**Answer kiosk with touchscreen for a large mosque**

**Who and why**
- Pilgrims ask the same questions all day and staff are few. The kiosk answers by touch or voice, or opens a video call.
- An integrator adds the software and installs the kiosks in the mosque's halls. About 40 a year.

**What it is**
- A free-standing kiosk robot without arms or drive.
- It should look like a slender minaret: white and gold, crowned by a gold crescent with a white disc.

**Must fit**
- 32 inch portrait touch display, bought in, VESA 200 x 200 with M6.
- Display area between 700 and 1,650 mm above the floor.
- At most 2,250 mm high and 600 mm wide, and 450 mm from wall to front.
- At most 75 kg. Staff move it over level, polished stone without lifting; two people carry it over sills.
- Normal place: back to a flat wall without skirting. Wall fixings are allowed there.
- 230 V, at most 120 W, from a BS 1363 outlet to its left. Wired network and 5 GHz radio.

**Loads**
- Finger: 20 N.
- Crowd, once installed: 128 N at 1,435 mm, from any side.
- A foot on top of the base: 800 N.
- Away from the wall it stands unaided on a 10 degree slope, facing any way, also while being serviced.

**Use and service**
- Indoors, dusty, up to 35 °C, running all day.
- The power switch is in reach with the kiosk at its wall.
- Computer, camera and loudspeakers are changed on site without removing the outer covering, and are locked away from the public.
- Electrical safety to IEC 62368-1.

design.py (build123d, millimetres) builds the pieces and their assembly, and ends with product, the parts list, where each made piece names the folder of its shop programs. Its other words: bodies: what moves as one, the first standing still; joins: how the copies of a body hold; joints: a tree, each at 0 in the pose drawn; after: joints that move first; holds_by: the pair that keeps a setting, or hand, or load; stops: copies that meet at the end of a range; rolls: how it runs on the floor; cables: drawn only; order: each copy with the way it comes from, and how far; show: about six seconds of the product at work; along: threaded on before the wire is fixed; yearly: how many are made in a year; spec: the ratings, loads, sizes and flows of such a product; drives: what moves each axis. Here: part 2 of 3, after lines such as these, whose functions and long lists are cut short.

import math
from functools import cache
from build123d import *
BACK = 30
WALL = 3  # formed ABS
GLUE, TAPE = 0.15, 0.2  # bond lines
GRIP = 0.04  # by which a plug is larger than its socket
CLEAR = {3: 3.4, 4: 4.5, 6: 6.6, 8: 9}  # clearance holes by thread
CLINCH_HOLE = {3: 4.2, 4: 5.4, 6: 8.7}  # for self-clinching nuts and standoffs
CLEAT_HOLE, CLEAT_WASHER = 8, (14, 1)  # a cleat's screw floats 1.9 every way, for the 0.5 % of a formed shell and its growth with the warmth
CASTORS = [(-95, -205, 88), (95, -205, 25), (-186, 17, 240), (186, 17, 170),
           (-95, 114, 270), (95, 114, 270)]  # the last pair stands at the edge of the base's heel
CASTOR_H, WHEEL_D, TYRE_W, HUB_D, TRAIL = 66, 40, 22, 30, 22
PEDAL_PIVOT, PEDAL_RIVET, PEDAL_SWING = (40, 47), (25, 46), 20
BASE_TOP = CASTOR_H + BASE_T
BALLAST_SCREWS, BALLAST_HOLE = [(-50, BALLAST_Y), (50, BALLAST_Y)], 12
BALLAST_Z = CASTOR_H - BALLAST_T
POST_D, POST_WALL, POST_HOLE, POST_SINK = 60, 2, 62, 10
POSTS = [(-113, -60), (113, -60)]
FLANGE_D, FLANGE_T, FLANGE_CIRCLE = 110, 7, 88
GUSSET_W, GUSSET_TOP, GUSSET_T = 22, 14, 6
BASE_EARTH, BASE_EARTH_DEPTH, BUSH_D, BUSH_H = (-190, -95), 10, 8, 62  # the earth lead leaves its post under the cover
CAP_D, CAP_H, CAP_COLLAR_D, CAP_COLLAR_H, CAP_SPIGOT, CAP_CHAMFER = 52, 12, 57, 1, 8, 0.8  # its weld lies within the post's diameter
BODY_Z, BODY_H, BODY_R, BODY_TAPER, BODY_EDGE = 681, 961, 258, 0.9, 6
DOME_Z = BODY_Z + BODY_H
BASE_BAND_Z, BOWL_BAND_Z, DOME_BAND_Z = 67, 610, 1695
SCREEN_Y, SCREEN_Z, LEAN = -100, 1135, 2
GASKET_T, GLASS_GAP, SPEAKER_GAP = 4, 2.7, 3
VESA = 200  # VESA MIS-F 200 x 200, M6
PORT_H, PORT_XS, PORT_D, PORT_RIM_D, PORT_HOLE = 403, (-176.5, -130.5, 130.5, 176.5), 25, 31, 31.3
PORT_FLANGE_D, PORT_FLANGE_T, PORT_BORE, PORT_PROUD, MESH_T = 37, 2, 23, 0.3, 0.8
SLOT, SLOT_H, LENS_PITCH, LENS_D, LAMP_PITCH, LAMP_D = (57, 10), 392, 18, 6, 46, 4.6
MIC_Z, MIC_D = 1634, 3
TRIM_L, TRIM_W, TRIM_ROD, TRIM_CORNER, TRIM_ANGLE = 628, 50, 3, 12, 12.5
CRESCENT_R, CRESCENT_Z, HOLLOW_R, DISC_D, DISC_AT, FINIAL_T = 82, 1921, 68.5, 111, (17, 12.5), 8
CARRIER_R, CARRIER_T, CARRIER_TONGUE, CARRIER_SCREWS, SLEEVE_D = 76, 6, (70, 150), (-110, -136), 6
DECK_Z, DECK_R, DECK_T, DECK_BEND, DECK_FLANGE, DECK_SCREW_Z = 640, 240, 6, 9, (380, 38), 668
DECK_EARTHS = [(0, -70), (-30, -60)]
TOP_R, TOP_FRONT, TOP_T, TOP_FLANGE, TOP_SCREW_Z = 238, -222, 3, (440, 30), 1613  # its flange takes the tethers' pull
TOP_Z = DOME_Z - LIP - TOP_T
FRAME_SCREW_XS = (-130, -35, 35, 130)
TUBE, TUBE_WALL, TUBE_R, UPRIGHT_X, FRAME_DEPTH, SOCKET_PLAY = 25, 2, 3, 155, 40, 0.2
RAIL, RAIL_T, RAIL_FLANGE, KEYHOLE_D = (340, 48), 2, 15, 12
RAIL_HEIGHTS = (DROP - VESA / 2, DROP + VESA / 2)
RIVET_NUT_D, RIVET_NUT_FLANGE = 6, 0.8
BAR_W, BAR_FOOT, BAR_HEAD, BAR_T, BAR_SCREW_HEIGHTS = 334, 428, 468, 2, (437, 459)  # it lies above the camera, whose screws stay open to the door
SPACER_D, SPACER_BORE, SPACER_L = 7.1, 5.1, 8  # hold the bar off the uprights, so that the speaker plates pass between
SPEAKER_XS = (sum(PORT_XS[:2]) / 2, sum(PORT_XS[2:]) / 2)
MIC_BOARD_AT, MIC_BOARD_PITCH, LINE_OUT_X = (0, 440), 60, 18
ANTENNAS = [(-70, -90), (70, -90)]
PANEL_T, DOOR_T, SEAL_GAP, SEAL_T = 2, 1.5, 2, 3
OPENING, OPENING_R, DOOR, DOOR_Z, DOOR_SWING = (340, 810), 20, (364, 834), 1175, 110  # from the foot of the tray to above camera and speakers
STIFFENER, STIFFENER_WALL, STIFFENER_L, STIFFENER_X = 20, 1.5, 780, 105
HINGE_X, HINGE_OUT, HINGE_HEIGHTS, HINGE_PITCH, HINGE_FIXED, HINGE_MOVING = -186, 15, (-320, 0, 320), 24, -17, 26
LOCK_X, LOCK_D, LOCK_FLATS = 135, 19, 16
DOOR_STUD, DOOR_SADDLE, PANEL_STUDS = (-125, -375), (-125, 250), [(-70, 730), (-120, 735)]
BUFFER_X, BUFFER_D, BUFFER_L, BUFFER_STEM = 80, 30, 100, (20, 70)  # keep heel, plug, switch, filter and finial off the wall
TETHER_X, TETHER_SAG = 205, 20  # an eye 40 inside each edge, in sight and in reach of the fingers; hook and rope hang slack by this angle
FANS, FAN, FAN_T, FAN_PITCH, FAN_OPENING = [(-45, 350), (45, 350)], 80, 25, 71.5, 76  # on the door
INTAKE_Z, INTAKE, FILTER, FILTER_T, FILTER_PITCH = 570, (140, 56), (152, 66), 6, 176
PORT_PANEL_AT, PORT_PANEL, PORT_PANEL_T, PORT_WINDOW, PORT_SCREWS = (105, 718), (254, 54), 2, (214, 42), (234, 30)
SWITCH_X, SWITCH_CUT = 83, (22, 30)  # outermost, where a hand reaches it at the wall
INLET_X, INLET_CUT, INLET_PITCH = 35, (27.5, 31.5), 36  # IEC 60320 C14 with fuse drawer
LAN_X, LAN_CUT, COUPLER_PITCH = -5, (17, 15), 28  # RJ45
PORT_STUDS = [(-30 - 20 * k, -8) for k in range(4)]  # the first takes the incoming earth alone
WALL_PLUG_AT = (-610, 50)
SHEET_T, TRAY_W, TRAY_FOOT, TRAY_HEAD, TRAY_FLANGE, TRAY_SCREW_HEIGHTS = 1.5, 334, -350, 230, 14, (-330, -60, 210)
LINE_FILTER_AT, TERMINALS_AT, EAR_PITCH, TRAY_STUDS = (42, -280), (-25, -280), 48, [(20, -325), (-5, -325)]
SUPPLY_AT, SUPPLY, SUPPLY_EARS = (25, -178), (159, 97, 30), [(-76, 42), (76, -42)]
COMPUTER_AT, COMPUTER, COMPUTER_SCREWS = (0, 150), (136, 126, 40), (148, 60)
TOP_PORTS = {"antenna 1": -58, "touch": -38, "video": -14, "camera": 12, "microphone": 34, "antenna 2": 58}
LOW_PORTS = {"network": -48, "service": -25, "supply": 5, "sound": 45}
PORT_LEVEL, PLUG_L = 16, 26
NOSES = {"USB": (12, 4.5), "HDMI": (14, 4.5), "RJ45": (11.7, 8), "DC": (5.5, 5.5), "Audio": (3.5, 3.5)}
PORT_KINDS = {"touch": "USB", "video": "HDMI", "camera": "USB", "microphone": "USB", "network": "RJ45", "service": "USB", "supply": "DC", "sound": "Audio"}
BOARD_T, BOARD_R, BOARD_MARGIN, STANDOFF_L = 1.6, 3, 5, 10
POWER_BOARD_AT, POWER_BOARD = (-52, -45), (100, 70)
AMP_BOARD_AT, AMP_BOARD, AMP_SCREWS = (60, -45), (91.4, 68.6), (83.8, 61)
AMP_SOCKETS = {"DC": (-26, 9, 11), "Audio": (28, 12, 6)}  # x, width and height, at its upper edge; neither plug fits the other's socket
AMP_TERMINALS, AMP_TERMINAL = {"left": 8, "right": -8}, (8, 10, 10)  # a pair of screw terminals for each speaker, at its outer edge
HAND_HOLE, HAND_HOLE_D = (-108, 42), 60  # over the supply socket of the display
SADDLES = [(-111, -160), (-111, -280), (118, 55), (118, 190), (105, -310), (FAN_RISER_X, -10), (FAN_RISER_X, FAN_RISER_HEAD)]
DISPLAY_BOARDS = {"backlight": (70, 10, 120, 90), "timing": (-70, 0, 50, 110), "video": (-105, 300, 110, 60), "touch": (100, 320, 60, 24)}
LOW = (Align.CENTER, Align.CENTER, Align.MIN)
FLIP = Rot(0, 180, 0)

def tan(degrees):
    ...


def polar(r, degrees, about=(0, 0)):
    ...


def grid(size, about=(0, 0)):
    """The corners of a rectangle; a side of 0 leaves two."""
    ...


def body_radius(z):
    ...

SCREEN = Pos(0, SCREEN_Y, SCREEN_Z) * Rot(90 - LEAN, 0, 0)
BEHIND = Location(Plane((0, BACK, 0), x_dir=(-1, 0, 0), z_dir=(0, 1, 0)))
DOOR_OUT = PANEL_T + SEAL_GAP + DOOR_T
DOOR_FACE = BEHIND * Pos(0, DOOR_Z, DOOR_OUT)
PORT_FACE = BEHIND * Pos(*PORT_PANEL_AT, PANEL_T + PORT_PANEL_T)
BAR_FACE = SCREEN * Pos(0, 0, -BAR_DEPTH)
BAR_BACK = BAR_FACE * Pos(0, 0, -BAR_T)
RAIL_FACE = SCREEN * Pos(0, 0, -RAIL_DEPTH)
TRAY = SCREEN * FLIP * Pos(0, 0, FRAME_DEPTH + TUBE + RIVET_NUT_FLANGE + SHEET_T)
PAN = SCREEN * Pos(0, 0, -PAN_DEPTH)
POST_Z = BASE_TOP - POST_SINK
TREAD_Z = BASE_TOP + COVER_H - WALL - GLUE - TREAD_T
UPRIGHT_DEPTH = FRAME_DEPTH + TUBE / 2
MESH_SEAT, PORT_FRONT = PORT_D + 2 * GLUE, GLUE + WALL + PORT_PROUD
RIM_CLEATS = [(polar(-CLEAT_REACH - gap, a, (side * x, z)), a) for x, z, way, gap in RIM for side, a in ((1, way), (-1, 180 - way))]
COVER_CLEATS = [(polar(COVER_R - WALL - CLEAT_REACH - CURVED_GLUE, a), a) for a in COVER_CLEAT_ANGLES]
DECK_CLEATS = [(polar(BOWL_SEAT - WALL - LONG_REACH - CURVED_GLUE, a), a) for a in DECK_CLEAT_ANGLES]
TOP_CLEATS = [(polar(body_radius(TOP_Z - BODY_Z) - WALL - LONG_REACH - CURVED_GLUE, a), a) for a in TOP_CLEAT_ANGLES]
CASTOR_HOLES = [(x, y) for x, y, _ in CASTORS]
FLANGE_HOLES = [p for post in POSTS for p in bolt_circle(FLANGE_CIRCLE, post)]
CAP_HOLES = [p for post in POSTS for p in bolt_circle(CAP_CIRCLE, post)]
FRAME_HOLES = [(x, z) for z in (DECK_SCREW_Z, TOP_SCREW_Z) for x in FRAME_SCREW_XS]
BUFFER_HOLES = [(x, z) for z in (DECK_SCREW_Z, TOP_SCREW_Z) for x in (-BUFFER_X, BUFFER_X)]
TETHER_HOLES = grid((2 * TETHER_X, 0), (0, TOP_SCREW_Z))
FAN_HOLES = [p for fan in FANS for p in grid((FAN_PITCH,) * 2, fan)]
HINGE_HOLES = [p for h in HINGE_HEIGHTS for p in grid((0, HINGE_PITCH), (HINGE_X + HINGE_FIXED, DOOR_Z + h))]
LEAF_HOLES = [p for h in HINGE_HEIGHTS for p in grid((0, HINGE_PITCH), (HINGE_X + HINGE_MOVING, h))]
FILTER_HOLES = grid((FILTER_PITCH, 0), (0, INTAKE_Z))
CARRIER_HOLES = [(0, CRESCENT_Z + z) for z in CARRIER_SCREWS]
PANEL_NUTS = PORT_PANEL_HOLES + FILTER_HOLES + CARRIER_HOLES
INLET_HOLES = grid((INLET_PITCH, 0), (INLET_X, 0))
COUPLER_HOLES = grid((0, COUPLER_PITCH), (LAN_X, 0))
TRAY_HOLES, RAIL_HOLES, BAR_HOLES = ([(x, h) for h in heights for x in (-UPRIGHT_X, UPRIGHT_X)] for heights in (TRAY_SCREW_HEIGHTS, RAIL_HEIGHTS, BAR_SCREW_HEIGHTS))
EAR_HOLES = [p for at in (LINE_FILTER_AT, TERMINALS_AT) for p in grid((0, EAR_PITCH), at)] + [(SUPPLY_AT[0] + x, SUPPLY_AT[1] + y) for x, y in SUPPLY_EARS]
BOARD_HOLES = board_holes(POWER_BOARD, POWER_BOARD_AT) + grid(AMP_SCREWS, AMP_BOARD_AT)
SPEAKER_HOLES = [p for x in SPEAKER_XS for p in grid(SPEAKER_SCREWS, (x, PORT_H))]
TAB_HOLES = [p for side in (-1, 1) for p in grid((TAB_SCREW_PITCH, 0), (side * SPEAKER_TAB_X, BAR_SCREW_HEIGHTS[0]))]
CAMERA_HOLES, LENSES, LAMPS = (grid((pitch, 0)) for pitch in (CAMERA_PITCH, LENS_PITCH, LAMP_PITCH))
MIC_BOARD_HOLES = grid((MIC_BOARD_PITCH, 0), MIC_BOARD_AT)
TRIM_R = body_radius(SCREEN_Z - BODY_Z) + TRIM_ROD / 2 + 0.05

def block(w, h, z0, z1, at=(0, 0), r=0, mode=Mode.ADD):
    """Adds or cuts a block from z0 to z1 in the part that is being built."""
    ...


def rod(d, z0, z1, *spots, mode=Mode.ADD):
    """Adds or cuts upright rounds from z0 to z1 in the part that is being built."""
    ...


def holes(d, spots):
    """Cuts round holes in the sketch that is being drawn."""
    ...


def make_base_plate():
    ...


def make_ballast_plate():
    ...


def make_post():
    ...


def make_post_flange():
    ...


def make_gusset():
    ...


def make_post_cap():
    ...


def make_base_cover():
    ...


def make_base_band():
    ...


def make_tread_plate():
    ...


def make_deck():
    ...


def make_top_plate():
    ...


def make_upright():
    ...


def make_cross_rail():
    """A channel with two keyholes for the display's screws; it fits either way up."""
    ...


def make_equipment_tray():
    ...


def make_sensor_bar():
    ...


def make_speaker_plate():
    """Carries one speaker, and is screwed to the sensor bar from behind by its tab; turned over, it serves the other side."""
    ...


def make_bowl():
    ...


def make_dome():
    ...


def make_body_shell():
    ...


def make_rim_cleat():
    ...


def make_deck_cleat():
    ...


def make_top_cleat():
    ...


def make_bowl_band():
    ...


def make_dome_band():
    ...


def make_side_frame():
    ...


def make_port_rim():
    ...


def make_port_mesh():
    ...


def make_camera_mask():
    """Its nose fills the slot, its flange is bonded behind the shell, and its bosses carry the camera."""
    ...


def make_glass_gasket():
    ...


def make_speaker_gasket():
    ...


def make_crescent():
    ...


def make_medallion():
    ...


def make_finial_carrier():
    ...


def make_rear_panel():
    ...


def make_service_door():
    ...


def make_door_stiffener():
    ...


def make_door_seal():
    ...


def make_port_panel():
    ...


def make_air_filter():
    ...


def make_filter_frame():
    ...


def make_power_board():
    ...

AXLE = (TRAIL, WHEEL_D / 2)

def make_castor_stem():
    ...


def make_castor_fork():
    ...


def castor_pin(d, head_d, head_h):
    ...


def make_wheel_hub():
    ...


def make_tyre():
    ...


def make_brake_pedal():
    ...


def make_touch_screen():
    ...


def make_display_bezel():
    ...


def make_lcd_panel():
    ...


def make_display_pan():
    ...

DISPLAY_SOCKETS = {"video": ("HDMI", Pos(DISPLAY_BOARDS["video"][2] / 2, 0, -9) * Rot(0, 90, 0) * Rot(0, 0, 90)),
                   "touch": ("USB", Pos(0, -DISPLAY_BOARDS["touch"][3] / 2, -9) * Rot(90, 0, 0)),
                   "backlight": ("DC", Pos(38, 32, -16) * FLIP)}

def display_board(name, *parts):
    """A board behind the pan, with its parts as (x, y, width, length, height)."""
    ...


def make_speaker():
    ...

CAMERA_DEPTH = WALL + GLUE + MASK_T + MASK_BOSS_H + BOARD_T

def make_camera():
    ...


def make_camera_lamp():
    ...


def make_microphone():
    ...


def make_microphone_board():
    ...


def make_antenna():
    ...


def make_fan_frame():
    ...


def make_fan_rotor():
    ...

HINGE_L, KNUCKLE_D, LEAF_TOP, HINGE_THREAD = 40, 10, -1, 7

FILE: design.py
HINGE_FOOT, LEAF_FOOT = PANEL_T - HINGE_OUT, DOOR_OUT - HINGE_OUT
HINGE_TAPS, LEAF_TAPS = (grid((0, HINGE_PITCH), (x, 0)) for x in (HINGE_FIXED, HINGE_MOVING))


def knuckle(d, y0, y1, mode=Mode.ADD):
    extrude(Face(Wire.make_circle(d / 2, Plane.XZ.offset(-y0))), y1 - y0, dir=(0, 1, 0), mode=mode)


def make_hinge_fixed():
    stop = [polar(-LEAF_TOP, DOOR_SWING - 90, polar(r, DOOR_SWING)) for r in (2, 10)]
    with BuildPart() as leaf:
        with BuildSketch(Plane.XZ):
            Polygon((-25, HINGE_FOOT), (-1, HINGE_FOOT), (-1, 0), *stop, (-9, 7), (-11, LEAF_TOP), (-25, LEAF_TOP), align=None)
            Circle(KNUCKLE_D / 2)
        extrude(amount=HINGE_L / 2, both=True)
        knuckle(KNUCKLE_D + 0.6, -10.1, 10.1, Mode.SUBTRACT)
        block(12, 20.2, 0, 12, at=(-6, 0), mode=Mode.SUBTRACT)
        knuckle(4, -11, 11)
        rod(4, HINGE_FOOT, HINGE_FOOT + HINGE_THREAD, *HINGE_TAPS, mode=Mode.SUBTRACT)
    return leaf.part


def make_hinge_moving():
    with BuildPart() as leaf:
        block(34, HINGE_L, LEAF_FOOT, LEAF_TOP, at=(17, 0))
        for y in (10, -HINGE_L):
            knuckle(KNUCKLE_D + 0.6, y, y + HINGE_L - 10, Mode.SUBTRACT)
        knuckle(KNUCKLE_D, -10, 10)
        knuckle(4.08, -10, 10, Mode.SUBTRACT)
        rod(4, LEAF_FOOT, LEAF_FOOT + HINGE_THREAD, *LEAF_TAPS, mode=Mode.SUBTRACT)
    return leaf.part


LOCK_L = 16


def make_lock_body():
    with BuildPart() as body:
        rod(LOCK_D, -LOCK_L, 0)
        block(LOCK_FLATS, 2 * LOCK_D, -LOCK_L, 0, mode=Mode.INTERSECT)
        Cone(11.5, 9.5, 3.5, align=LOW)
        Hole(6.04)
        rod(14.1, 2, 4, mode=Mode.SUBTRACT)
    return body.part


def make_lock_plug():
    with BuildPart() as plug:
        rod(14, 2.05, 3.5)
        rod(12, -LOCK_L - 0.1, 2.05)
        block(7, 7, -LOCK_L - 2.1, -LOCK_L)
        block(1.8, 8, -3, 3.5, mode=Mode.SUBTRACT)
        rod(4, -LOCK_L - 3, -LOCK_L + 10, mode=Mode.SUBTRACT)
    return plug.part


def make_lock_cam():
    low, high = -LOCK_L - 2.1, -DOOR_OUT - 2
    with BuildPart() as cam:
        with BuildSketch(Plane.XZ):
            Polygon((-9, low), (16, low), (26, high), (47, high), (47, high + 1), (45, high + 2), (25, high + 2), (15, low + 2), (-9, low + 2), align=None)
        extrude(amount=9, both=True)
        with BuildSketch(Plane.YZ.offset(20)):
            Polygon((-5, high + 2), (9, high + 0.2), (9, high + 2), align=None)  # ramp that draws the door onto its seal
        extrude(amount=30, mode=Mode.SUBTRACT)
        block(7.05, 7.05, low, low + 2, mode=Mode.SUBTRACT)
    return cam.part


# ---- Bought: wall buffers and tethers, with z = 0 on the rear panel; each tether's plate is screwed to the wall on which the buffers bear
EYE_R, EYE_BAR, HOOK, HOOK_BAR, WALL_EYE_R, WALL_EYE_BAR = 14, 8, (50, 25), 5, 9, 5
ROPE_D, ROPE_REACH, ROPE_LOOP, FERRULE = 3, 100, (24, 13), (8, 12)  # the reach is from the inside of one loop to that of the other
WALL_PLATE, WALL_SCREWS, WALL_SCREW, ANCHOR = (54, 16, 2), grid((38, 0)), (4.2, 38), (6, 30)


def make_buffer():
    with BuildPart() as buffer:
        rod(BUFFER_D, BUFFER_STEM[1], BUFFER_L)
        fillet(buffer.edges().sort_by(Axis.Z)[-1], 3)
    return buffer.part


def make_tether_eye():
    with BuildPart() as eye:
        rod(20, 0, 6)
        rod(6, -13, 0)
        with Locations((0, 0, EYE_R + EYE_BAR / 2)):
            Torus(EYE_R, EYE_BAR / 2, rotation=(90, 0, 0))
    return eye.part


def link(path, d):
    """A closed ring of round stock."""
    with BuildPart(mode=Mode.PRIVATE) as ring:
        with BuildSketch(Plane(path @ 0, z_dir=path % 0)):
            Circle(d / 2)
        sweep(path=path)
    return ring.part


def make_tether_hook():
    """A snap hook, with its gate screwed shut."""
    return link(Plane.YZ * SlotOverall(HOOK[0] - HOOK_BAR, HOOK[1] - HOOK_BAR).wire(), HOOK_BAR)


def make_tether_rope():
    """A wire rope along y, with a loop and a ferrule at each end."""
    end = (ROPE_REACH + ROPE_D) / 2
    loop = link(Pos(0, end - ROPE_LOOP[0] / 2) * SlotOverall(*ROPE_LOOP, rotation=90).wire(), ROPE_D)
    with BuildPart() as rope:
        add(loop)
        with Locations((0, end - ROPE_LOOP[0] - FERRULE[1] / 2 + ROPE_D, 0)):
            Cylinder(FERRULE[0] / 2, FERRULE[1], rotation=(90, 0, 0))
        mirror(about=Plane.XZ)
        Cylinder(ROPE_D / 2, 2 * (end - ROPE_LOOP[0]), rotation=(90, 0, 0))
    return rope.part


def make_wall_eye():
    w, h, t = WALL_PLATE
    with BuildPart() as plate:
        with BuildSketch():
            SlotOverall(w, h)
            holes(5, WALL_SCREWS)
        extrude(amount=t)
        with BuildSketch(Plane.XY.offset(t)):
            with Locations((-WALL_EYE_R, 0)):
                Circle(WALL_EYE_BAR / 2)
        revolve(axis=Axis((0, 0, t), (0, 1, 0)), revolution_arc=180)
    return plate.part


# ---- Bought: mains parts; those of the port panel have z = 0 on its outer face
INLET_TABS = {"live": (-7, -6), "neutral": (7, -6), "earth": (0, 8)}
SWITCH_TABS = {"live in": (5, -7), "neutral in": (-5, -7), "live out": (5, 7), "neutral out": (-5, 7)}
TAB, TAB_END, RECEPTACLE_L, SOCKET_Y, ROCKER_SWING = (0.8, 6.3), -30, 11, 5, 20
FILTER_TABS = (60, 12)  # over their ends, and between live and neutral
SUPPLY_TERMINALS = {"live": -37, "neutral": -27.5, "earth": -18, "minus": 1, "plus": 20}
WIRE_LEVEL, STRIP_W, STRIP_Z = 14, 14, 6


def make_mains_inlet():
    with BuildPart() as inlet:
        block(INLET_PITCH + 8, INLET_CUT[1] + 3, 0, 2.5, r=5)
        block(INLET_CUT[0] - 0.4, INLET_CUT[1] - 0.4, TAB_END + 8, 0, r=1)
        block(24, 16, -15, 2.5, at=(0, SOCKET_Y), r=2, mode=Mode.SUBTRACT)
        block(22, 7, 2.5, 3.5, at=(0, -10), r=1)
        for spot in INLET_TABS.values():
            block(*TAB, TAB_END, TAB_END + 8, at=spot)
        rod(CLEAR[3], 0, 3, *grid((INLET_PITCH, 0)), mode=Mode.SUBTRACT)
    return inlet.part


def make_cord_plug():
    with BuildPart() as plug:
        block(24 + GRIP, 16 + GRIP, -15, 5, r=2)
        block(26, 34, 5, 23, at=(0, -6), r=6)
        block(12, 20, 8, 20, at=(0, -33), r=2)
    return plug.part


def make_wall_plug():
    with BuildPart() as plug:
        block(46, 48, 0, 22, r=12)
        block(8, 4, 22, 44, at=(-12, 0))
        for y in (-11, 11):
            block(4, 6.3, 22, 39.5, at=(10, y))
    return plug.part


def make_switch_body():
    w, h = SWITCH_CUT
    with BuildPart() as body:
        block(w + 3, h + 3, 0, 2, r=1.5)
        block(w - 0.3, h - 0.3, TAB_END + 8, 0, r=1)
        for side in (-1, 1):
            block(8, 1, -4, -PORT_PANEL_T, at=(0, side * h / 2))
            block(w, 1.5, -12, -0.5, at=(0, side * (h / 2 - 1.9)), mode=Mode.SUBTRACT)
        block(17.2, 22, -8, 2, mode=Mode.SUBTRACT)
        with Locations((0, 0, -1)):
            Cylinder(1.5, 19, rotation=(0, 90, 0))
        for spot in SWITCH_TABS.values():
            block(*TAB, TAB_END, TAB_END + 8, at=spot)
    return body.part


def make_switch_rocker():
    with BuildPart() as rocker:
        with BuildSketch(Plane.YZ):
            Polygon((-9, -7), (9, -7 + 18 * tan(ROCKER_SWING / 2)), (9, 3), (0, 3.5), (-9, 7), align=None)
            Circle(9.5, mode=Mode.INTERSECT)
            Circle(1.54, mode=Mode.SUBTRACT)
        extrude(amount=8.5, both=True)
    return rocker.part


def make_network_socket():
    """It is screwed on from the front; z = 0 is the panel's inner face."""
    with BuildPart() as socket:
        block(10, COUPLER_PITCH + 8, -11, 0, r=4)
        block(LAN_CUT[0] + 3, LAN_CUT[1] + 3, -30, 0, r=2)
        block(LAN_CUT[0] - 0.5, LAN_CUT[1] - 0.5, 0, PORT_PANEL_T, r=0.5)
        block(*NOSES["RJ45"], -10, PORT_PANEL_T, mode=Mode.SUBTRACT)
        rod(3, -11, 0, *grid((0, COUPLER_PITCH)), mode=Mode.SUBTRACT)
    return socket.part


def eared(w, h, high):
    block(12, EAR_PITCH + 10, 0, 1.6, r=4)
    block(w, h, 0, high, r=3)
    rod(CLEAR[3], 0, 2, *grid((0, EAR_PITCH)), mode=Mode.SUBTRACT)


def make_line_filter():
    with BuildPart() as can:
        eared(44, 34, 28)
        for spot in grid((0, FILTER_TABS[1])):
            block(FILTER_TABS[0], TAB[0], WIRE_LEVEL - TAB[1] / 2, WIRE_LEVEL + TAB[1] / 2, at=spot)
    return can.part


def make_tab_receptacle():
    with BuildPart() as receptacle:
        block(4, 9, -7.5, RECEPTACLE_L, r=1)
        block(TAB[0] - GRIP, TAB[1] + 0.1, -8, 0, mode=Mode.SUBTRACT)
        rod(2.6, 0, RECEPTACLE_L, mode=Mode.SUBTRACT)
    return receptacle.part


def make_terminal_block():
    with BuildPart() as terminals:
        eared(24, 34, 22)
        rod(5, 19, 22, *grid((12, 12)), mode=Mode.SUBTRACT)
    return terminals.part


def make_power_supply():
    w, h, high = SUPPLY
    with BuildPart() as supply:
        block(w, h, 0, high)
        block(STRIP_W, h, STRIP_Z, high, at=((STRIP_W - w) / 2, 0), mode=Mode.SUBTRACT)
        with Locations((8, 0, high)), GridLocations(12, 0, 10, 1):
            Box(4, h - 20, 2, mode=Mode.SUBTRACT)
        for ear in SUPPLY_EARS:
            block(13, 13, 1.6, high, at=ear, mode=Mode.SUBTRACT)
        rod(3.5, 0, 2, *SUPPLY_EARS, mode=Mode.SUBTRACT)
    return supply.part


def make_supply_terminals():
    x = (STRIP_W - SUPPLY[0]) / 2
    with BuildPart() as strip:
        block(STRIP_W, 70, STRIP_Z, 22, at=(x, SUPPLY_TERMINALS["earth"] + 9.5))
        rod(6, 18, 22, *[(x, y) for y in SUPPLY_TERMINALS.values()], mode=Mode.SUBTRACT)
    return strip.part


# ---- Bought: computer, plugs and small parts
def port(name):
    """The mouth of a socket on the computer, with z out of it."""
    up = 1 if name in TOP_PORTS else -1
    return Pos({**TOP_PORTS, **LOW_PORTS}[name], up * COMPUTER[1] / 2, PORT_LEVEL) * Rot(-90 * up, 0, 0)


def plug(kind, grip=GRIP):
    w, h = (size + grip for size in NOSES[kind])
    with BuildPart() as piece:
        if w == h:
            rod(w, -8, 0)
            rod(w + 5, 0, PLUG_L)
        else:
            block(w, h, -8, 0)
            block(w + 4, h + 4, 0, PLUG_L, r=2)
    return piece.part


def make_computer():
    w, h, high = COMPUTER
    sockets = [port(name) * plug(kind, 0) for name, kind in PORT_KINDS.items()]
    with BuildPart() as computer:
        block(COMPUTER_SCREWS[0] + 12, COMPUTER_SCREWS[1] + 20, 0, 2, r=4)
        block(w, h, 0, high, r=4)
        with Locations((0, 0, high)), GridLocations(8, 0, 15, 1):
            Box(5, h, 20, mode=Mode.SUBTRACT)
        add(sockets, mode=Mode.SUBTRACT)
        with Locations(port("antenna 1"), port("antenna 2")):
            Cylinder(3.2, 9, align=LOW)
        rod(CLEAR[4], 0, 2, *grid(COMPUTER_SCREWS), mode=Mode.SUBTRACT)
    return computer.part


def amplifier_port(kind):
    """The mouth of a socket on the amplifier, with z out of it."""
    x, _, high = AMP_SOCKETS[kind]
    return Pos(x, AMP_BOARD[1] / 2, BOARD_T + high / 2) * Rot(-90, 0, 0)


def make_amplifier_board():
    """A class D module: its chip, two capacitors, four chokes, two sockets and the speakers' terminals."""
    w, h = AMP_BOARD
    deep, wide, high = AMP_TERMINAL
    terminals = [((w - deep) / 2, y) for y in AMP_TERMINALS.values()]
    sockets = [amplifier_port(kind) * plug(kind, 0) for kind in AMP_SOCKETS]
    with BuildPart() as module:
        block(w, h, 0, BOARD_T, r=BOARD_R)
        block(5, 10, BOARD_T, BOARD_T + 1.2, at=(-8, 0))
        rod(8, BOARD_T, BOARD_T + 10, *grid((0, 28), (-8, 0)))
        for choke in grid((12, 16), (16, 0)):
            block(8, 8, BOARD_T, BOARD_T + 5, at=choke, r=1)
        for x, socket_w, socket_h in AMP_SOCKETS.values():
            block(socket_w, 14, BOARD_T, BOARD_T + socket_h, at=(x, h / 2 - 7))
        add(sockets, mode=Mode.SUBTRACT)
        for at in terminals:
            block(deep, wide, BOARD_T, BOARD_T + high, at=at)
            rod(3.5, BOARD_T + high - 2, BOARD_T + high, *grid((0, wide / 2), at), mode=Mode.SUBTRACT)
        rod(CLEAR[3], 0, BOARD_T, *grid(AMP_SCREWS), mode=Mode.SUBTRACT)
    return module.part


def make_tray_grommet():
    with BuildPart() as ring:
        rod(HAND_HOLE_D, 0, SHEET_T)
        rod(HAND_HOLE_D + 6, -1.5, 0)
        rod(HAND_HOLE_D + 6, SHEET_T, SHEET_T + 1.5)
        Hole(HAND_HOLE_D / 2 - 3)
    return ring.part


def make_post_plug():
    with BuildPart() as plug:
        rod(POST_D, -2, 0)
        rod(POST_D - 2 * POST_WALL + GRIP, 0, 14)
        chamfer(plug.edges().sort_by(Axis.Z)[-1], 1)
        rod(POST_D - 4 * POST_WALL, 0, 14, mode=Mode.SUBTRACT)
    return plug.part


def make_cable_saddle():
    with BuildPart() as saddle:
        Box(24, 12, 21, align=LOW)
        fillet(saddle.edges().filter_by(Axis.Y).group_by(Axis.Z)[-1], 4)
        block(20, 12, 1.5, 19, mode=Mode.SUBTRACT)
    return saddle.part


LUG_T, LUG_L, LUG_RISE, TOOTHED_T, WASHER_T = 0.8, 15, 2, 0.6, 1.6


def make_earth_lug():
    with BuildPart() as lug:
        rod(8, 0, LUG_T)
        block(10, 3, 0, LUG_T, at=(5, 0))
        with Locations((LUG_L - 3.5, 0, LUG_RISE)):
            Cylinder(LUG_RISE - 0.1, 7, rotation=(0, 90, 0))
        Hole(2.15)
    return lug.part


@cache
def screw(d, length, head_d, head_h):
    with BuildPart() as piece:
        Cylinder(head_d / 2, head_h, align=LOW)
        fillet(piece.edges().sort_by(Axis.Z)[-1], head_h * (0.1 if head_h == d else 0.8))
        rod(d, -length, 0)
        with BuildSketch(Plane.XY.offset(head_h)):
            RegularPolygon(0.35 * d, 6)
        extrude(amount=-head_h / 2, mode=Mode.SUBTRACT)
    return piece.part


def cap_screw(d, length):
    """ISO 4762"""
    return screw(d, length, {6: 10, 8: 13, 10: 16}[d], d)


def button_screw(d, length):
    """ISO 7380"""
    return screw(d, length, {3: 5.7, 4: 7.6, 6: 10.5}[d], 0.55 * d)


def tapping_screw(d, length):
    """Pan head, with a thread for plastics"""
    return screw(d, length, {2.9: 5.5, 4.2: 8}[d], 0.83 * d)


def with_washer(plain, d, t):
    """A screw with a captive washer, which bears on z = 0."""
    with BuildPart() as piece:
        add(Pos(0, 0, t) * plain)
        rod(d, 0, t)
    return piece.part


def make_deck_screw():
    return with_washer(cap_screw(6, 20), 14, WASHER_T)


def cleat_screw(length):
    return with_washer(tapping_screw(4.2, length), *CLEAT_WASHER)


def nut(d, flats, high):
    with BuildPart() as piece:
        with BuildSketch():
            RegularPolygon(flats / 2, 6, major_radius=False)
            Circle(d / 2, mode=Mode.SUBTRACT)
        extrude(amount=high)
    return piece.part


def sleeve(bore, *steps):
    """A washer, stud, standoff or press nut: rounds (d, z0, z1) about one bore."""
    with BuildPart() as piece:
        for step in steps:
            rod(*step)
        if bore:
            Hole(bore / 2)
    return piece.part


# ---- Places
def on(face, spots, z=0, flip=False):
    """Places at spots (x, y) on a face, z above it; flipped, their z points into it."""
    return [face * Pos(x, y, z) * (FLIP if flip else Location()) for x, y in spots]


def tether(eye, inward):
    """Places of hook, rope and wall eye. The hook droops from its eye; the rope rises inward to the wall, so that it holds sideways too."""
    play, span = 0.05, ROPE_REACH + ROPE_D
    linked = (HOOK_BAR + ROPE_D) / 2 + play
    hook = Pos(0, 0, 2 * EYE_R + EYE_BAR / 2) * Rot(TETHER_SAG - 90, 0, 0) * Pos(0, EYE_BAR / 2 + HOOK_BAR - HOOK[0] / 2 + play)
    hook_end = (hook * Pos(0, (HOOK[1] - HOOK[0]) / 2)).position + Vector(0, 0, (HOOK[1] - HOOK_BAR) / 2)
    run, rise = polar(span, TETHER_SAG)
    slant = (BUFFER_L - WALL_PLATE[2] - WALL_EYE_R - hook_end.Z) / (run - 2 * linked)
    way = Vector(inward * math.sqrt(1 - slant**2), 0, slant)
    rope = Plane(hook_end + way * (run / 2 - linked) + Vector(0, rise / 2), x_dir=way.cross(Vector(0, 1, 0)), z_dir=Vector(0, run) - way * rise)
    wall_eye = Pos((run - 2 * linked) * way.X, hook_end.Y + rise, BUFFER_L) * FLIP * Rot(0, 0, 90)
    return eye * hook, eye * Location(rope), eye * wall_eye


FLOOR = Location()
FORK_PLACES = [Pos(x, y) * Rot(0, 0, way) for x, y, way in CASTORS]
AXLE_PLACES, PIVOT_PLACES, RIVET_PLACES = ([p * Pos(x, 0, z) * Rot(-90, 0, 0) for p in FORK_PLACES] for x, z in (AXLE, PEDAL_PIVOT, PEDAL_RIVET))
RIM_CLEAT_PLACES = [BEHIND * Pos(*at) * Rot(0, 0, way) for at, way in RIM_CLEATS]
COVER_CLEAT_PLACES = [Pos(*at, BASE_TOP) * Rot(0, 0, way) * Rot(180, 0, 0) for at, way in COVER_CLEATS]
DECK_CLEAT_PLACES, TOP_CLEAT_PLACES = ([Pos(*at, z) * Rot(0, 0, way) for at, way in cleats] for cleats, z in ((DECK_CLEATS, DECK_Z), (TOP_CLEATS, TOP_Z)))
TRIM_PLACES = [Rot(0, 0, side * (90 - TRIM_ANGLE)) * Pos(0, -math.sqrt(TRIM_R**2 - TRIM_W**2 / 4), SCREEN_Z) * Rot(90 - BODY_TAPER, 0, 0) for side in (-1, 1)]
PORT_PLACES = on(SCREEN, [(x, PORT_H) for x in PORT_XS], -WALL - GLUE)
HINGE_PLACES = on(BEHIND, [(HINGE_X, DOOR_Z + h) for h in HINGE_HEIGHTS], HINGE_OUT)
FAN_PLACES = on(DOOR_FACE, FANS, -DOOR_T, True)
SPEAKER_PLATE_PLACES = [BAR_BACK * FLIP, BAR_BACK * Pos(0, 0, -BAR_T)]
LOCK = DOOR_FACE * Pos(LOCK_X, 0)
ROCKER = PORT_FACE * Pos(SWITCH_X, 0, -1)
FINIAL = Pos(0, BACK + PANEL_T, CRESCENT_Z) * Rot(90, 0, 0)
MICROPHONE = Pos(0, -body_radius(MIC_Z - BODY_Z), MIC_Z) * Rot(90, 0, 0)
CAMERA = SCREEN * Pos(0, SLOT_H, -CAMERA_DEPTH)
MIC_BOARD = BAR_FACE * Pos(*MIC_BOARD_AT, -STANDOFF_L) * FLIP
CORD_PLUG = PORT_FACE * Pos(INLET_X, SOCKET_Y)
BOARD_LEVEL = STANDOFF_L - SHEET_T
AMPLIFIER = TRAY * Pos(*AMP_BOARD_AT, BOARD_LEVEL)
AMP_PLUGS = {kind: AMPLIFIER * amplifier_port(kind) for kind in AMP_SOCKETS}
BOARD_PLACES = {name: PAN * Pos(x, h) for name, (x, h, *_) in DISPLAY_BOARDS.items()}
PLUG_PLACES = {name: TRAY * Pos(*COMPUTER_AT) * port(name) for name in {**TOP_PORTS, **LOW_PORTS}}
DISPLAY_PLUGS = {name: BOARD_PLACES[name] * mouth for name, (_, mouth) in DISPLAY_SOCKETS.items()}
BUFFER_PLACES = on(BEHIND, BUFFER_HOLES, PANEL_T)
TETHER_PLACES = on(BEHIND, TETHER_HOLES, PANEL_T)
HOOK_PLACES, ROPE_PLACES, WALL_EYE_PLACES = zip(*[tether(p, inward) for p, inward in zip(TETHER_PLACES, (1, -1))])
WALL_SCREW_PLACES = [q for p in WALL_EYE_PLACES for q in on(p, WALL_SCREWS)]
RECEPTACLE_PLACES = [*on(PORT_FACE * Pos(INLET_X, 0), INLET_TABS.values(), TAB_END, True), *on(PORT_FACE * Pos(SWITCH_X, 0), SWITCH_TABS.values(), TAB_END, True),
                     *[TRAY * Pos(*LINE_FILTER_AT) * Pos(x, y, WIRE_LEVEL) * Rot(0, math.copysign(90, x), 0) * Rot(0, 0, 90) for x, y in grid(FILTER_TABS)]]
POST_PLACES = [Pos(x, y, POST_Z) * Rot(0, 0, 180 * (x < 0)) for x, y in POSTS]
POST_BUSH = POST_PLACES[0] * Pos(POST_D / 2, 0, BUSH_H) * Rot(0, 90, 0)
# Each earth lug has a point of its own, and lies along its x: a serrated washer on the bare metal, the lug, a second washer, and the nut or screw
EARTH_STUDS = {**{name: (PORT_FACE * Pos(*at, -PORT_PANEL_T) * FLIP * Rot(0, 0, 90), PORT_PANEL_T) for name, at in zip(("inlet", "to tray", "to deck", "to panel"), PORT_STUDS)},
               **{name: (TRAY * Pos(*at) * Rot(0, 0, way), SHEET_T) for name, at, way in zip(("tray", "to supply"), TRAY_STUDS, (0, 180))},
               **{name: (BEHIND * Pos(*at) * FLIP * Rot(0, 0, way), PANEL_T) for name, at, way in zip(("panel", "to door"), PANEL_STUDS, (180, 0))},
               "door": (DOOR_FACE * Pos(*DOOR_STUD, -DOOR_T) * FLIP * Rot(0, 0, 180), DOOR_T)}

EARTH_SCREWS = {**{name: Pos(*at, DECK_Z + DECK_T) * Rot(0, 0, way) for name, at, way in zip(("deck", "to base"), DECK_EARTHS, (90, 180))},
                "base": Pos(*BASE_EARTH, BASE_TOP) * Rot(0, 0, 90)}
EARTHS = {**{name: face for name, (face, _) in EARTH_STUDS.items()}, **EARTH_SCREWS}
EARTH_STACK = 2 * TOOTHED_T + LUG_T

if __name__ == "__main__":
    m3x6, m3x10, m4x8, m4x12 = (button_screw(*size) for size in ((3, 6), (3, 10), (4, 8), (4, 12)))
    clinch_m3, clinch_m4 = sleeve(3, (6.3, 0, 1.5), (4.2, -0.9, 0)), sleeve(4, (7.9, 0, 2), (5.4, -0.9, 0))
    rivet_nut = sleeve(4, (9, 0, RIVET_NUT_FLANGE), (RIVET_NUT_D, -10, 0))
    stud, standoff, clinch_m6 = sleeve(0, (4, 0, 12)), sleeve(3, (4.2, 0, STANDOFF_L)), sleeve(6, (11, 0, 4), (CLINCH_HOLE[6], -0.9, 0))
    castor_stem, castor_fork, wheel_hub, tyre, pedal = make_castor_stem(), make_castor_fork(), make_wheel_hub(), make_tyre(), make_brake_pedal()
    axle, rivet = castor_pin(6, 10, 3.5), castor_pin(4, 8, 1.5)
    post, post_flange, gusset, post_cap, deck_screw = make_post(), make_post_flange(), make_gusset(), make_post_cap(), make_deck_screw()
    upright, cross_rail, side_frame = make_upright(), make_cross_rail(), make_side_frame()
    rim_cleat, deck_cleat, top_cleat = make_rim_cleat(), make_deck_cleat(), make_top_cleat()
    port_rim, port_mesh, speaker, speaker_gasket, camera_lamp = make_port_rim(), make_port_mesh(), make_speaker(), make_speaker_gasket(), make_camera_lamp()
    fan_frame, fan_rotor, hinge_fixed, hinge_moving = make_fan_frame(), make_fan_rotor(), make_hinge_fixed(), make_hinge_moving()
    receptacle, dc_plug, buffer, buffer_stud = make_tab_receptacle(), plug("DC"), make_buffer(), sleeve(0, (BUFFER_STEM[0], 0, BUFFER_STEM[1]), (6, -18, 0))
    antenna, saddle, lug, usb_plug, hdmi_plug = make_antenna(), make_cable_saddle(), make_earth_lug(), plug("USB"), plug("HDMI")
    m4_nut, m3_nut, sma_nut = nut(4, 7, 5), nut(3, 5.5, 4), nut(6, 10, 3)
    toothed_washer, shell_screw, cover_screw = sleeve(4.3, (8, 0, TOOTHED_T)), cleat_screw(19), cleat_screw(38)
    speaker_plate, spacer, anchor = make_speaker_plate(), sleeve(SPACER_BORE, (SPACER_D, 0, SPACER_L)), sleeve(WALL_SCREW[0], (ANCHOR[0], -ANCHOR[1], 0))
    tether_eye, tether_hook, tether_rope, wall_eye = make_tether_eye(), make_tether_hook(), make_tether_rope(), make_wall_eye()
    assembly = Compound(children=[
        Pos(0, 0, CASTOR_H) * make_base_plate(),  # Base plate-1
        *[p * castor_stem for p in on(FLOOR, CASTOR_HOLES)],  # Castor stem
        *[p * castor_fork for p in FORK_PLACES],  # Castor fork
        *[p * axle for p in AXLE_PLACES],  # Castor axle
        *[p * rivet for p in PIVOT_PLACES + RIVET_PLACES],  # Castor rivet
        *[p * wheel_hub for p in AXLE_PLACES],  # Wheel hub
        *[p * tyre for p in AXLE_PLACES],  # Tyre
        *[p * pedal for p in FORK_PLACES],  # Brake pedal
        Pos(0, 0, BALLAST_Z) * make_ballast_plate(),  # Ballast plate-1
        *[p * cap_screw(10, 60) for p in on(FLOOR, BALLAST_SCREWS, BALLAST_Z, True)],  # Ballast screw
        *[p * post for p in POST_PLACES],  # Post
        POST_BUSH * sleeve(5.5, (BUSH_D + GRIP, -4, 0), (11, 0, 1.5)),  # Post bush-1
        *[p * make_post_plug() for p in on(FLOOR, POSTS, POST_Z)],  # Post plug
        *[p * post_flange for p in on(FLOOR, POSTS, BASE_TOP)],  # Post flange
        *[p * Rot(0, 0, a) * Pos(POST_D / 2, GUSSET_T / 2) * Rot(90, 0, 0) * gusset for p in on(FLOOR, POSTS, BASE_TOP + FLANGE_T) for a in (90, 270)],  # Gusset
        *[p * post_cap for p in on(FLOOR, POSTS, DECK_Z - CAP_H)],  # Post cap
        *[p * cap_screw(8, 20) for p in on(FLOOR, FLANGE_HOLES, BASE_TOP + FLANGE_T)],  # Flange screw
        Pos(0, 0, BASE_TOP) * make_base_cover(),  # Base cover-1
        Pos(0, 0, TREAD_Z) * make_tread_plate(),  # Tread plate-1
        Pos(0, 0, BASE_BAND_Z) * make_base_band(),  # Base band-1
        *[p * deck_cleat for p in DECK_CLEAT_PLACES],  # Deck cleat
        *[p * top_cleat for p in TOP_CLEAT_PLACES],  # Top cleat
        *[p * rim_cleat for p in RIM_CLEAT_PLACES + COVER_CLEAT_PLACES],  # Rim cleat
        *[p * cover_screw for p in on(FLOOR, [at for at, _ in COVER_CLEATS], CASTOR_H, True)],  # Cover screw
        Pos(0, 0, DECK_Z) * make_deck(),  # Deck-1
        Pos(0, 0, TOP_Z) * make_top_plate(),  # Top plate-1
        *[p * upright for p in on(SCREEN, grid((2 * UPRIGHT_X, 0)), -UPRIGHT_DEPTH)],  # Upright
        *[p * cross_rail for p in on(RAIL_FACE, [(0, h) for h in RAIL_HEIGHTS], 0, True)],  # Cross rail
        *[p * m4x12 for p in on(RAIL_FACE, RAIL_HOLES)],  # Rail screw
        *[p * rivet_nut for p in on(SCREEN, TRAY_HOLES, -FRAME_DEPTH - TUBE, True) + on(SCREEN, RAIL_HOLES + BAR_HOLES, -FRAME_DEPTH)],  # Rivet nut
        *[p * deck_screw for p in on(FLOOR, CAP_HOLES, DECK_Z + DECK_T)],  # Deck screw
        Pos(0, 0, BODY_Z) * make_bowl(),  # Bowl-1
        Pos(0, 0, BODY_Z) * make_body_shell(),  # Body shell-1
        Pos(0, 0, DOME_Z) * make_dome(),  # Dome-1
        Pos(0, 0, BOWL_BAND_Z) * make_bowl_band(),  # Bowl band-1
        Pos(0, 0, DOME_BAND_Z) * make_dome_band(),  # Dome band-1
        *[p * side_frame for p in TRIM_PLACES],  # Side frame
        *[p * Pos(0, 0, t) * shell_screw for places, t in ((RIM_CLEAT_PLACES, PANEL_T), (TOP_CLEAT_PLACES, TOP_T)) for p in places],  # Shell screw
        *[p * Pos(0, 0, DECK_T) * shell_screw for p in DECK_CLEAT_PLACES],  # Bowl screw
        FINIAL * make_crescent(),  # Crescent-1
        FINIAL * Pos(*DISC_AT) * make_medallion(),  # Medallion-1
        FINIAL * FLIP * make_finial_carrier(),  # Finial carrier-1
        *[p * sleeve(4.2, (SLEEVE_D, 0, CARRIER_T)) for p in on(BEHIND, CARRIER_HOLES, PANEL_T)],  # Finial sleeve
        *[p * m4x12 for p in on(BEHIND, CARRIER_HOLES, PANEL_T + CARRIER_T)],  # Finial screw
        *[p * port_rim for p in PORT_PLACES],  # Port rim
        *[p * Pos(0, 0, PORT_FRONT - MESH_T) * port_mesh for p in PORT_PLACES],  # Port mesh
        SCREEN * Pos(0, SLOT_H) * make_camera_mask(),  # Camera mask-1
        MICROPHONE * make_microphone(),  # Microphone-1
        SCREEN * make_glass_gasket(),  # Glass gasket-1
        SCREEN * make_touch_screen(),  # Touch screen-1
        SCREEN * make_display_bezel(),  # Display bezel-1
        SCREEN * make_lcd_panel(),  # LCD panel-1
        SCREEN * make_display_pan(),  # Display pan-1
        BOARD_PLACES["backlight"] * display_board("backlight", (38, 32, 12, 12, 12 - BOARD_T), (-20, 10, 24, 24, 9), (10, -20, 30, 14, 9), (-20, 40, 20, 8, 6), (0, -40, 14, 8, 6)),  # Backlight driver-1
        BOARD_PLACES["timing"] * display_board("timing", (0, 0, 16, 16, 2), (0, 50, 30, 8, 4), (-21, 26, 6, 34, 2), (-21, -26, 6, 34, 2)),  # Timing board-1
        BOARD_PLACES["video"] * display_board("video", (0, 4, 26, 26, 8), (49, 0, 12, 17, 7), (35, -26, 24, 8, 4), (0, -26, 14, 8, 6)),  # Video board-1
        BOARD_PLACES["touch"] * display_board("touch", (-16, 0, 10, 10, 1.5), (0, -6, 15, 12, 7), (0, 9, 36, 6, 2)),  # Touch controller-1
        *[p * cap_screw(6, 12) for p in on(RAIL_FACE, grid((VESA, VESA)), -RAIL_T, True)],  # Display screw
        BAR_BACK * make_sensor_bar(),  # Sensor bar-1
        *[p * spacer for p in on(BAR_FACE, BAR_HOLES, 0, True)],  # Bar spacer
        *[p * button_screw(4, 20) for p in on(BAR_FACE, BAR_HOLES)],  # Bar screw
        *[p * clinch_m4 for p in on(BAR_FACE, TAB_HOLES)],  # Bar nut
        *[p * speaker_plate for p in SPEAKER_PLATE_PLACES],  # Speaker plate
        *[p * m4x8 for p in on(BAR_BACK, TAB_HOLES, -BAR_T, True)],  # Speaker plate screw
        *[p * clinch_m3 for p in on(BAR_BACK, SPEAKER_HOLES, -BAR_T, True)],  # Speaker nut
        *[p * speaker for p in on(BAR_BACK, [(x, PORT_H) for x in SPEAKER_XS])],  # Speaker
        *[p * speaker_gasket for p in on(SCREEN, [(x, PORT_H) for x in PORT_XS], -WALL - PORT_FLANGE_T - SPEAKER_GAP)],  # Speaker gasket
        *[p * m3x6 for p in on(BAR_BACK, SPEAKER_HOLES, 1.6)],  # Speaker screw
        CAMERA * make_camera(),  # Camera-1
        *[p * camera_lamp for p in on(CAMERA, LAMPS)],  # Camera lamp
        *[p * tapping_screw(2.9, 9.5) for p in on(CAMERA, CAMERA_HOLES, 0, True)],  # Camera screw
        MIC_BOARD * make_microphone_board(),  # Microphone board-1
        *[p * antenna for p in on(FLOOR, ANTENNAS, TOP_Z + TOP_T)],  # Antenna
        *[p * sma_nut for p in on(FLOOR, ANTENNAS, TOP_Z, True)],  # Antenna nut
        TRAY * Pos(0, 0, -SHEET_T) * make_equipment_tray(),  # Equipment tray-1
        *[p * m4x12 for p in on(TRAY, TRAY_HOLES)],  # Tray screw
        *[p * standoff for p in on(TRAY, BOARD_HOLES, -SHEET_T) + on(BAR_FACE, MIC_BOARD_HOLES, 0, True)],  # Standoff
        TRAY * Pos(*POWER_BOARD_AT, BOARD_LEVEL) * make_power_board(),  # Power board-1
        AMPLIFIER * make_amplifier_board(),  # Amplifier board-1
        *[p * m3x6 for p in on(TRAY, BOARD_HOLES, BOARD_LEVEL + BOARD_T) + on(MIC_BOARD, grid((MIC_BOARD_PITCH, 0)), BOARD_T)],  # Board screw
        TRAY * Pos(*SUPPLY_AT) * make_power_supply(),  # Power supply-1
        TRAY * Pos(*SUPPLY_AT) * make_supply_terminals(),  # Supply terminals-1
        TRAY * Pos(*LINE_FILTER_AT) * make_line_filter(),  # Line filter-1
        TRAY * Pos(*TERMINALS_AT) * make_terminal_block(),  # Terminal block-1
        *[p * clinch_m3 for p in on(TRAY, EAR_HOLES, -SHEET_T, True)],  # Ear nut
        *[p * m3x6 for p in on(TRAY, EAR_HOLES, 1.6)],  # Ear screw
        TRAY * Pos(*COMPUTER_AT) * make_computer(),  # Computer-1
        *[p * clinch_m4 for p in on(TRAY, grid(COMPUTER_SCREWS, COMPUTER_AT), -SHEET_T, True)],  # Computer nut
        *[p * m4x8 for p in on(TRAY, grid(COMPUTER_SCREWS, COMPUTER_AT), 2)],  # Computer screw
        *[p * usb_plug for p in (*[PLUG_PLACES[name] for name in ("touch", "camera", "microphone")], DISPLAY_PLUGS["touch"])],  # USB plug
        *[p * hdmi_plug for p in (PLUG_PLACES["video"], DISPLAY_PLUGS["video"])],  # HDMI plug
        PLUG_PLACES["network"] * plug("RJ45"),  # Network plug-1
        *[p * dc_plug for p in (PLUG_PLACES["supply"], DISPLAY_PLUGS["backlight"], AMP_PLUGS["DC"])],  # DC plug
        AMP_PLUGS["Audio"] * plug("Audio"),  # Audio plug-1
        TRAY * Pos(*HAND_HOLE, -SHEET_T) * make_tray_grommet(),  # Tray grommet-1
        *[p * saddle for p in on(TRAY, SADDLES) + on(DOOR_FACE, [DOOR_SADDLE], -DOOR_T, True)],  # Cable saddle
        *[p * Pos(0, 0, -t) * stud for p, t in EARTH_STUDS.values()],  # Earth stud
        *[p * Pos(0, 0, TOOTHED_T) * lug for p in EARTHS.values()],  # Earth lug
        *[p * Pos(0, 0, z) * toothed_washer for z in (0, TOOTHED_T + LUG_T) for p in EARTHS.values()],  # Earth washer
        *[p * Pos(0, 0, EARTH_STACK) * m4_nut for p, _ in EARTH_STUDS.values()],  # Earth nut
        *[p * Pos(0, 0, EARTH_STACK) * m4x8 for p in EARTH_SCREWS.values()],  # Earth screw
        BEHIND * make_rear_panel(),  # Rear panel-1
        *[p * m4x8 for p in on(BEHIND, FRAME_HOLES, PANEL_T)],  # Panel screw
        *[p * clinch_m4 for p in on(BEHIND, FRAME_HOLES[len(FRAME_SCREW_XS):], -TOP_T, True)],  # Top nut
        *[p * clinch_m6 for p in on(BEHIND, TETHER_HOLES + BUFFER_HOLES[2:], -TOP_T, True)],  # Tether nut
        *[p * tether_eye for p in TETHER_PLACES],  # Tether eye
        *[p * tether_hook for p in HOOK_PLACES],  # Tether hook
        *[p * tether_rope for p in ROPE_PLACES],  # Tether rope
        *[p * wall_eye for p in WALL_EYE_PLACES],  # Wall eye
        *[p * Pos(0, 0, WALL_PLATE[2]) * tapping_screw(*WALL_SCREW) for p in WALL_SCREW_PLACES],  # Wall screw
        *[p * anchor for p in WALL_SCREW_PLACES],  # Wall anchor
        *[p * buffer for p in BUFFER_PLACES],  # Wall buffer
        *[p * buffer_stud for p in BUFFER_PLACES],  # Buffer stud
        *[p * clinch_m4 for p in on(BEHIND, PANEL_NUTS, 0, True)],  # Panel nut
        *[p * fan_frame for p in FAN_PLACES],  # Fan frame
        *[p * fan_rotor for p in FAN_PLACES],  # Fan rotor
        *[p * button_screw(4, 35) for p in on(DOOR_FACE, FAN_HOLES)],  # Fan screw
        *[p * m4_nut for p in on(DOOR_FACE, FAN_HOLES, -DOOR_T - FAN_T, True)],  # Fan nut
        BEHIND * Pos(0, INTAKE_Z, PANEL_T) * make_air_filter(),  # Air filter-1
        BEHIND * Pos(0, INTAKE_Z, PANEL_T) * make_filter_frame(),  # Filter frame-1
        *[p * m4x8 for p in on(BEHIND, FILTER_HOLES, PANEL_T + 3)],  # Filter screw
        PORT_FACE * Pos(0, 0, -PORT_PANEL_T) * make_port_panel(),  # Port panel-1
        *[p * m4x8 for p in on(PORT_FACE, grid(PORT_SCREWS))],  # Port panel screw
        PORT_FACE * Pos(INLET_X, 0) * make_mains_inlet(),  # Mains inlet-1
        *[p * m3x10 for p in on(PORT_FACE, INLET_HOLES, 2.5) + on(PORT_FACE, COUPLER_HOLES)],  # Socket screw
        *[p * m3_nut for p in on(PORT_FACE, INLET_HOLES, -PORT_PANEL_T, True)],  # Inlet nut
        PORT_FACE * Pos(SWITCH_X, 0) * make_switch_body(),  # Main switch-1
        ROCKER * make_switch_rocker(),  # Switch rocker-1
        PORT_FACE * Pos(LAN_X, 0, -PORT_PANEL_T) * make_network_socket(),  # Network socket-1
        CORD_PLUG * make_cord_plug(),  # Cord plug-1
        *[p * receptacle for p in RECEPTACLE_PLACES],  # Tab receptacle
        Pos(*WALL_PLUG_AT) * make_wall_plug(),  # Wall plug-1
        DOOR_FACE * Pos(0, 0, -DOOR_T) * make_service_door(),  # Service door-1
        DOOR_FACE * Pos(STIFFENER_X, 0, -DOOR_T - STIFFENER / 2) * make_door_stiffener(),  # Door stiffener-1
        DOOR_FACE * Pos(0, 0, -DOOR_T - SEAL_T) * make_door_seal(),  # Door seal-1
        *[p * hinge_fixed for p in HINGE_PLACES],  # Hinge body
        *[p * hinge_moving for p in HINGE_PLACES],  # Hinge leaf
        *[p * m4x8 for p in on(BEHIND, HINGE_HOLES, 0, True)],  # Hinge screw
        *[p * m4x8 for p in on(DOOR_FACE, LEAF_HOLES, -DOOR_T, True)],  # Leaf screw
        LOCK * make_lock_body(),  # Lock body-1
        LOCK * make_lock_plug(),  # Lock plug-1
        LOCK * Pos(0, 0, -DOOR_T) * FLIP * nut(LOCK_D, 22, 3),  # Lock nut-1
        LOCK * make_lock_cam(),  # Lock cam-1
        LOCK * Pos(0, 0, -LOCK_L - 2.1) * FLIP * screw(4, 10, 10, 2.2),  # Cam screw-1
    ])


# ---- The product
def spot(face, x=0, y=0, z=0):
    return (face * Pos(x, y, z)).position


def listed(v):
    return [round(c, 4) for c in v]


def normal(face, sign=1):
    return listed(face.z_axis.direction * sign)


def some(name, *span):
    """Copies of a piece: 1 to n, or first to last."""
    first, last = span if len(span) == 2 else (1, span[0])
    return [f"{name}-{k}" for k in range(first, last + 1)]


def made(material, finish, *names):
    return {n: {"folder": n.lower().replace(" ", "_"), "material": material, "finish": finish} for n in names}


def standard(size, *names):
    return {n: {"bought": size} for n in names}


def bought(name, finish, grams, **more):
    return {"bought": name, "finish": finish, "grams": grams, **more}


def thread(d, pitch, z0, z1, spots=((0, 0),), male=False):
    return [{"male": male, "d": d, "pitch": pitch, "from": [x, y, z0], "to": [x, y, z1]} for x, y in spots]


def joined(how, host, copies):
    return [[copy, host, how] for copy in copies]


def put(copies, way=None, travel=40):
    step = {"put": [copies] if isinstance(copies, str) else copies}
    return {**step, "from": list(way), "travel": travel} if way else step


def group(name, *steps):
    return {"group": name, "steps": list(steps)}


def bonded(name, places, first, last, start=1):
    """Steps that press cleats square onto their wall; the first of the places is that of copy `start`."""
    return [put(f"{name}-{k}", listed(-places[k - start].x_axis.direction), 20) for k in range(first, last + 1)]


def earth_copies(piece, *names, skip=0):
    """That piece's copies at the named earth points."""
    return [f"{piece}-{list(EARTHS).index(name) + 1 + skip}" for name in names]


def earth_stack(*names):
    """The copies at the named earth points, layer by layer."""
    fastener = earth_copies("Earth nut", *names) if names[0] in EARTH_STUDS else earth_copies("Earth screw", *names, skip=-len(EARTH_STUDS))
    return [earth_copies("Earth washer", *names), earth_copies("Earth lug", *names), earth_copies("Earth washer", *names, skip=len(EARTHS)), fastener]


def earthed(*names):
    return [put(layer, normal(EARTHS[names[0]])) for layer in earth_stack(*names)]


def lead(d, colour, *corners, bend=None, bodies=None):
    """A cable along straight runs between corners, which it rounds by four diameters where there is room."""
    points, bodies = [Vector(c) for c in corners], bodies or ["frame"] * len(corners)
    ways = [(b - a).normalized() for a, b in zip(points, points[1:])]
    room = [(b - a).length * (0.95 if k in (0, len(ways) - 1) else 0.48) for k, (a, b) in enumerate(zip(points, points[1:]))]
    through = [(bodies[0], points[0], ways[0])]
    for k, (before, after) in enumerate(zip(ways, ways[1:])):
        reach = min((bend or 4 * d) * tan(before.get_angle(after) / 2) + d, room[k], room[k + 1])
        through += [(bodies[k + 1], points[k + 1] - before * reach, before), (bodies[k + 1], points[k + 1] + after * reach, after)]
    through.append((bodies[-1], points[-1], ways[-1]))
    return {"d": d, "finish": f"{colour} plastic", "through": [[body, listed(at), listed(way)] for body, at, way in through]}


def tray(x, h, z=WIRE_LEVEL):
    return spot(TRAY, x, h, z)


def front(x, h, depth):
    return spot(SCREEN, x, h, -depth)


def from_tab(x, at, run):
    """Two points: the end of a tab behind the port panel, and beyond its receptacle."""
    return [spot(PORT_FACE, x + at[0], at[1], TAB_END - s) for s in (0, RECEPTACLE_L + run)]


def from_header(board, at, rise):
    """Two points: a header's pins on a board of the tray, and above them."""
    return [tray(board[0] + at[0], board[1] + at[1], z) for z in (BOARD_LEVEL + BOARD_T, rise)]


def from_plug(name, run):
    return [spot(PLUG_PLACES[name], z=PLUG_L + s) for s in (0, run)]


def from_lug(name, run, rise=0):
    """The end of a lug's barrel, a point beyond it and, if the wire leaves the sheet there."""
    return [spot(EARTHS[name], LUG_L + s, 0, TOOTHED_T + LUG_RISE + z) for s, z in [(0, 0), (run, 0)] + [(run, rise)] * (rise > 0)]


def supply_terminal(name, run):
    return [tray(SUPPLY_AT[0] - SUPPLY[0] / 2 - s, SUPPLY_AT[1] + SUPPLY_TERMINALS[name]) for s in (0, run)]


def mains_wires(pole, colour, side):
    """One pole from the inlet through switch, filter and terminal block to the supply; side is 1 for live, -1 for neutral."""
    h, loop, reach = LINE_FILTER_AT[1] + side * FILTER_TABS[1] / 2, 18 - 4 * side, FILTER_TABS[0] / 2
    inlet, switch_in, switch_out = INLET_TABS[pole], SWITCH_TABS[f"{pole} in"], SWITCH_TABS[f"{pole} out"]
    into_supply = supply_terminal(pole, 18 - 4 * side)
    return [
        lead(2.4, colour, *from_tab(INLET_X, inlet, 18 + 4 * side), *from_tab(SWITCH_X, switch_in, 18 + 4 * side)[::-1]),
        lead(2.4, colour, *from_tab(SWITCH_X, switch_out, 28), tray(105 + 4 * side, -350), tray(105 + 4 * side, h), tray(LINE_FILTER_AT[0] + reach, h)),
        lead(2.4, colour, tray(LINE_FILTER_AT[0] - reach, h), tray(TERMINALS_AT[0] + 12, h)),
        lead(2.4, colour, tray(TERMINALS_AT[0] - 12, h), tray(SUPPLY_AT[0] - SUPPLY[0] / 2 - loop, h), *into_supply[::-1]),
    ]


def speaker_wire(k, side):
    """The k-th wire from its terminals on the amplifier, and up the tray beside the computer."""
    x, h, level = 120 + 4 * k, AMP_BOARD_AT[1] + AMP_TERMINALS[side], BOARD_LEVEL + BOARD_T + AMP_TERMINAL[2] / 2
    return [tray(AMP_BOARD_AT[0] + AMP_BOARD[0] / 2, h, level), tray(x, h, level), tray(x, 18, 7), tray(x, TRAY_HEAD + 10, 7)]
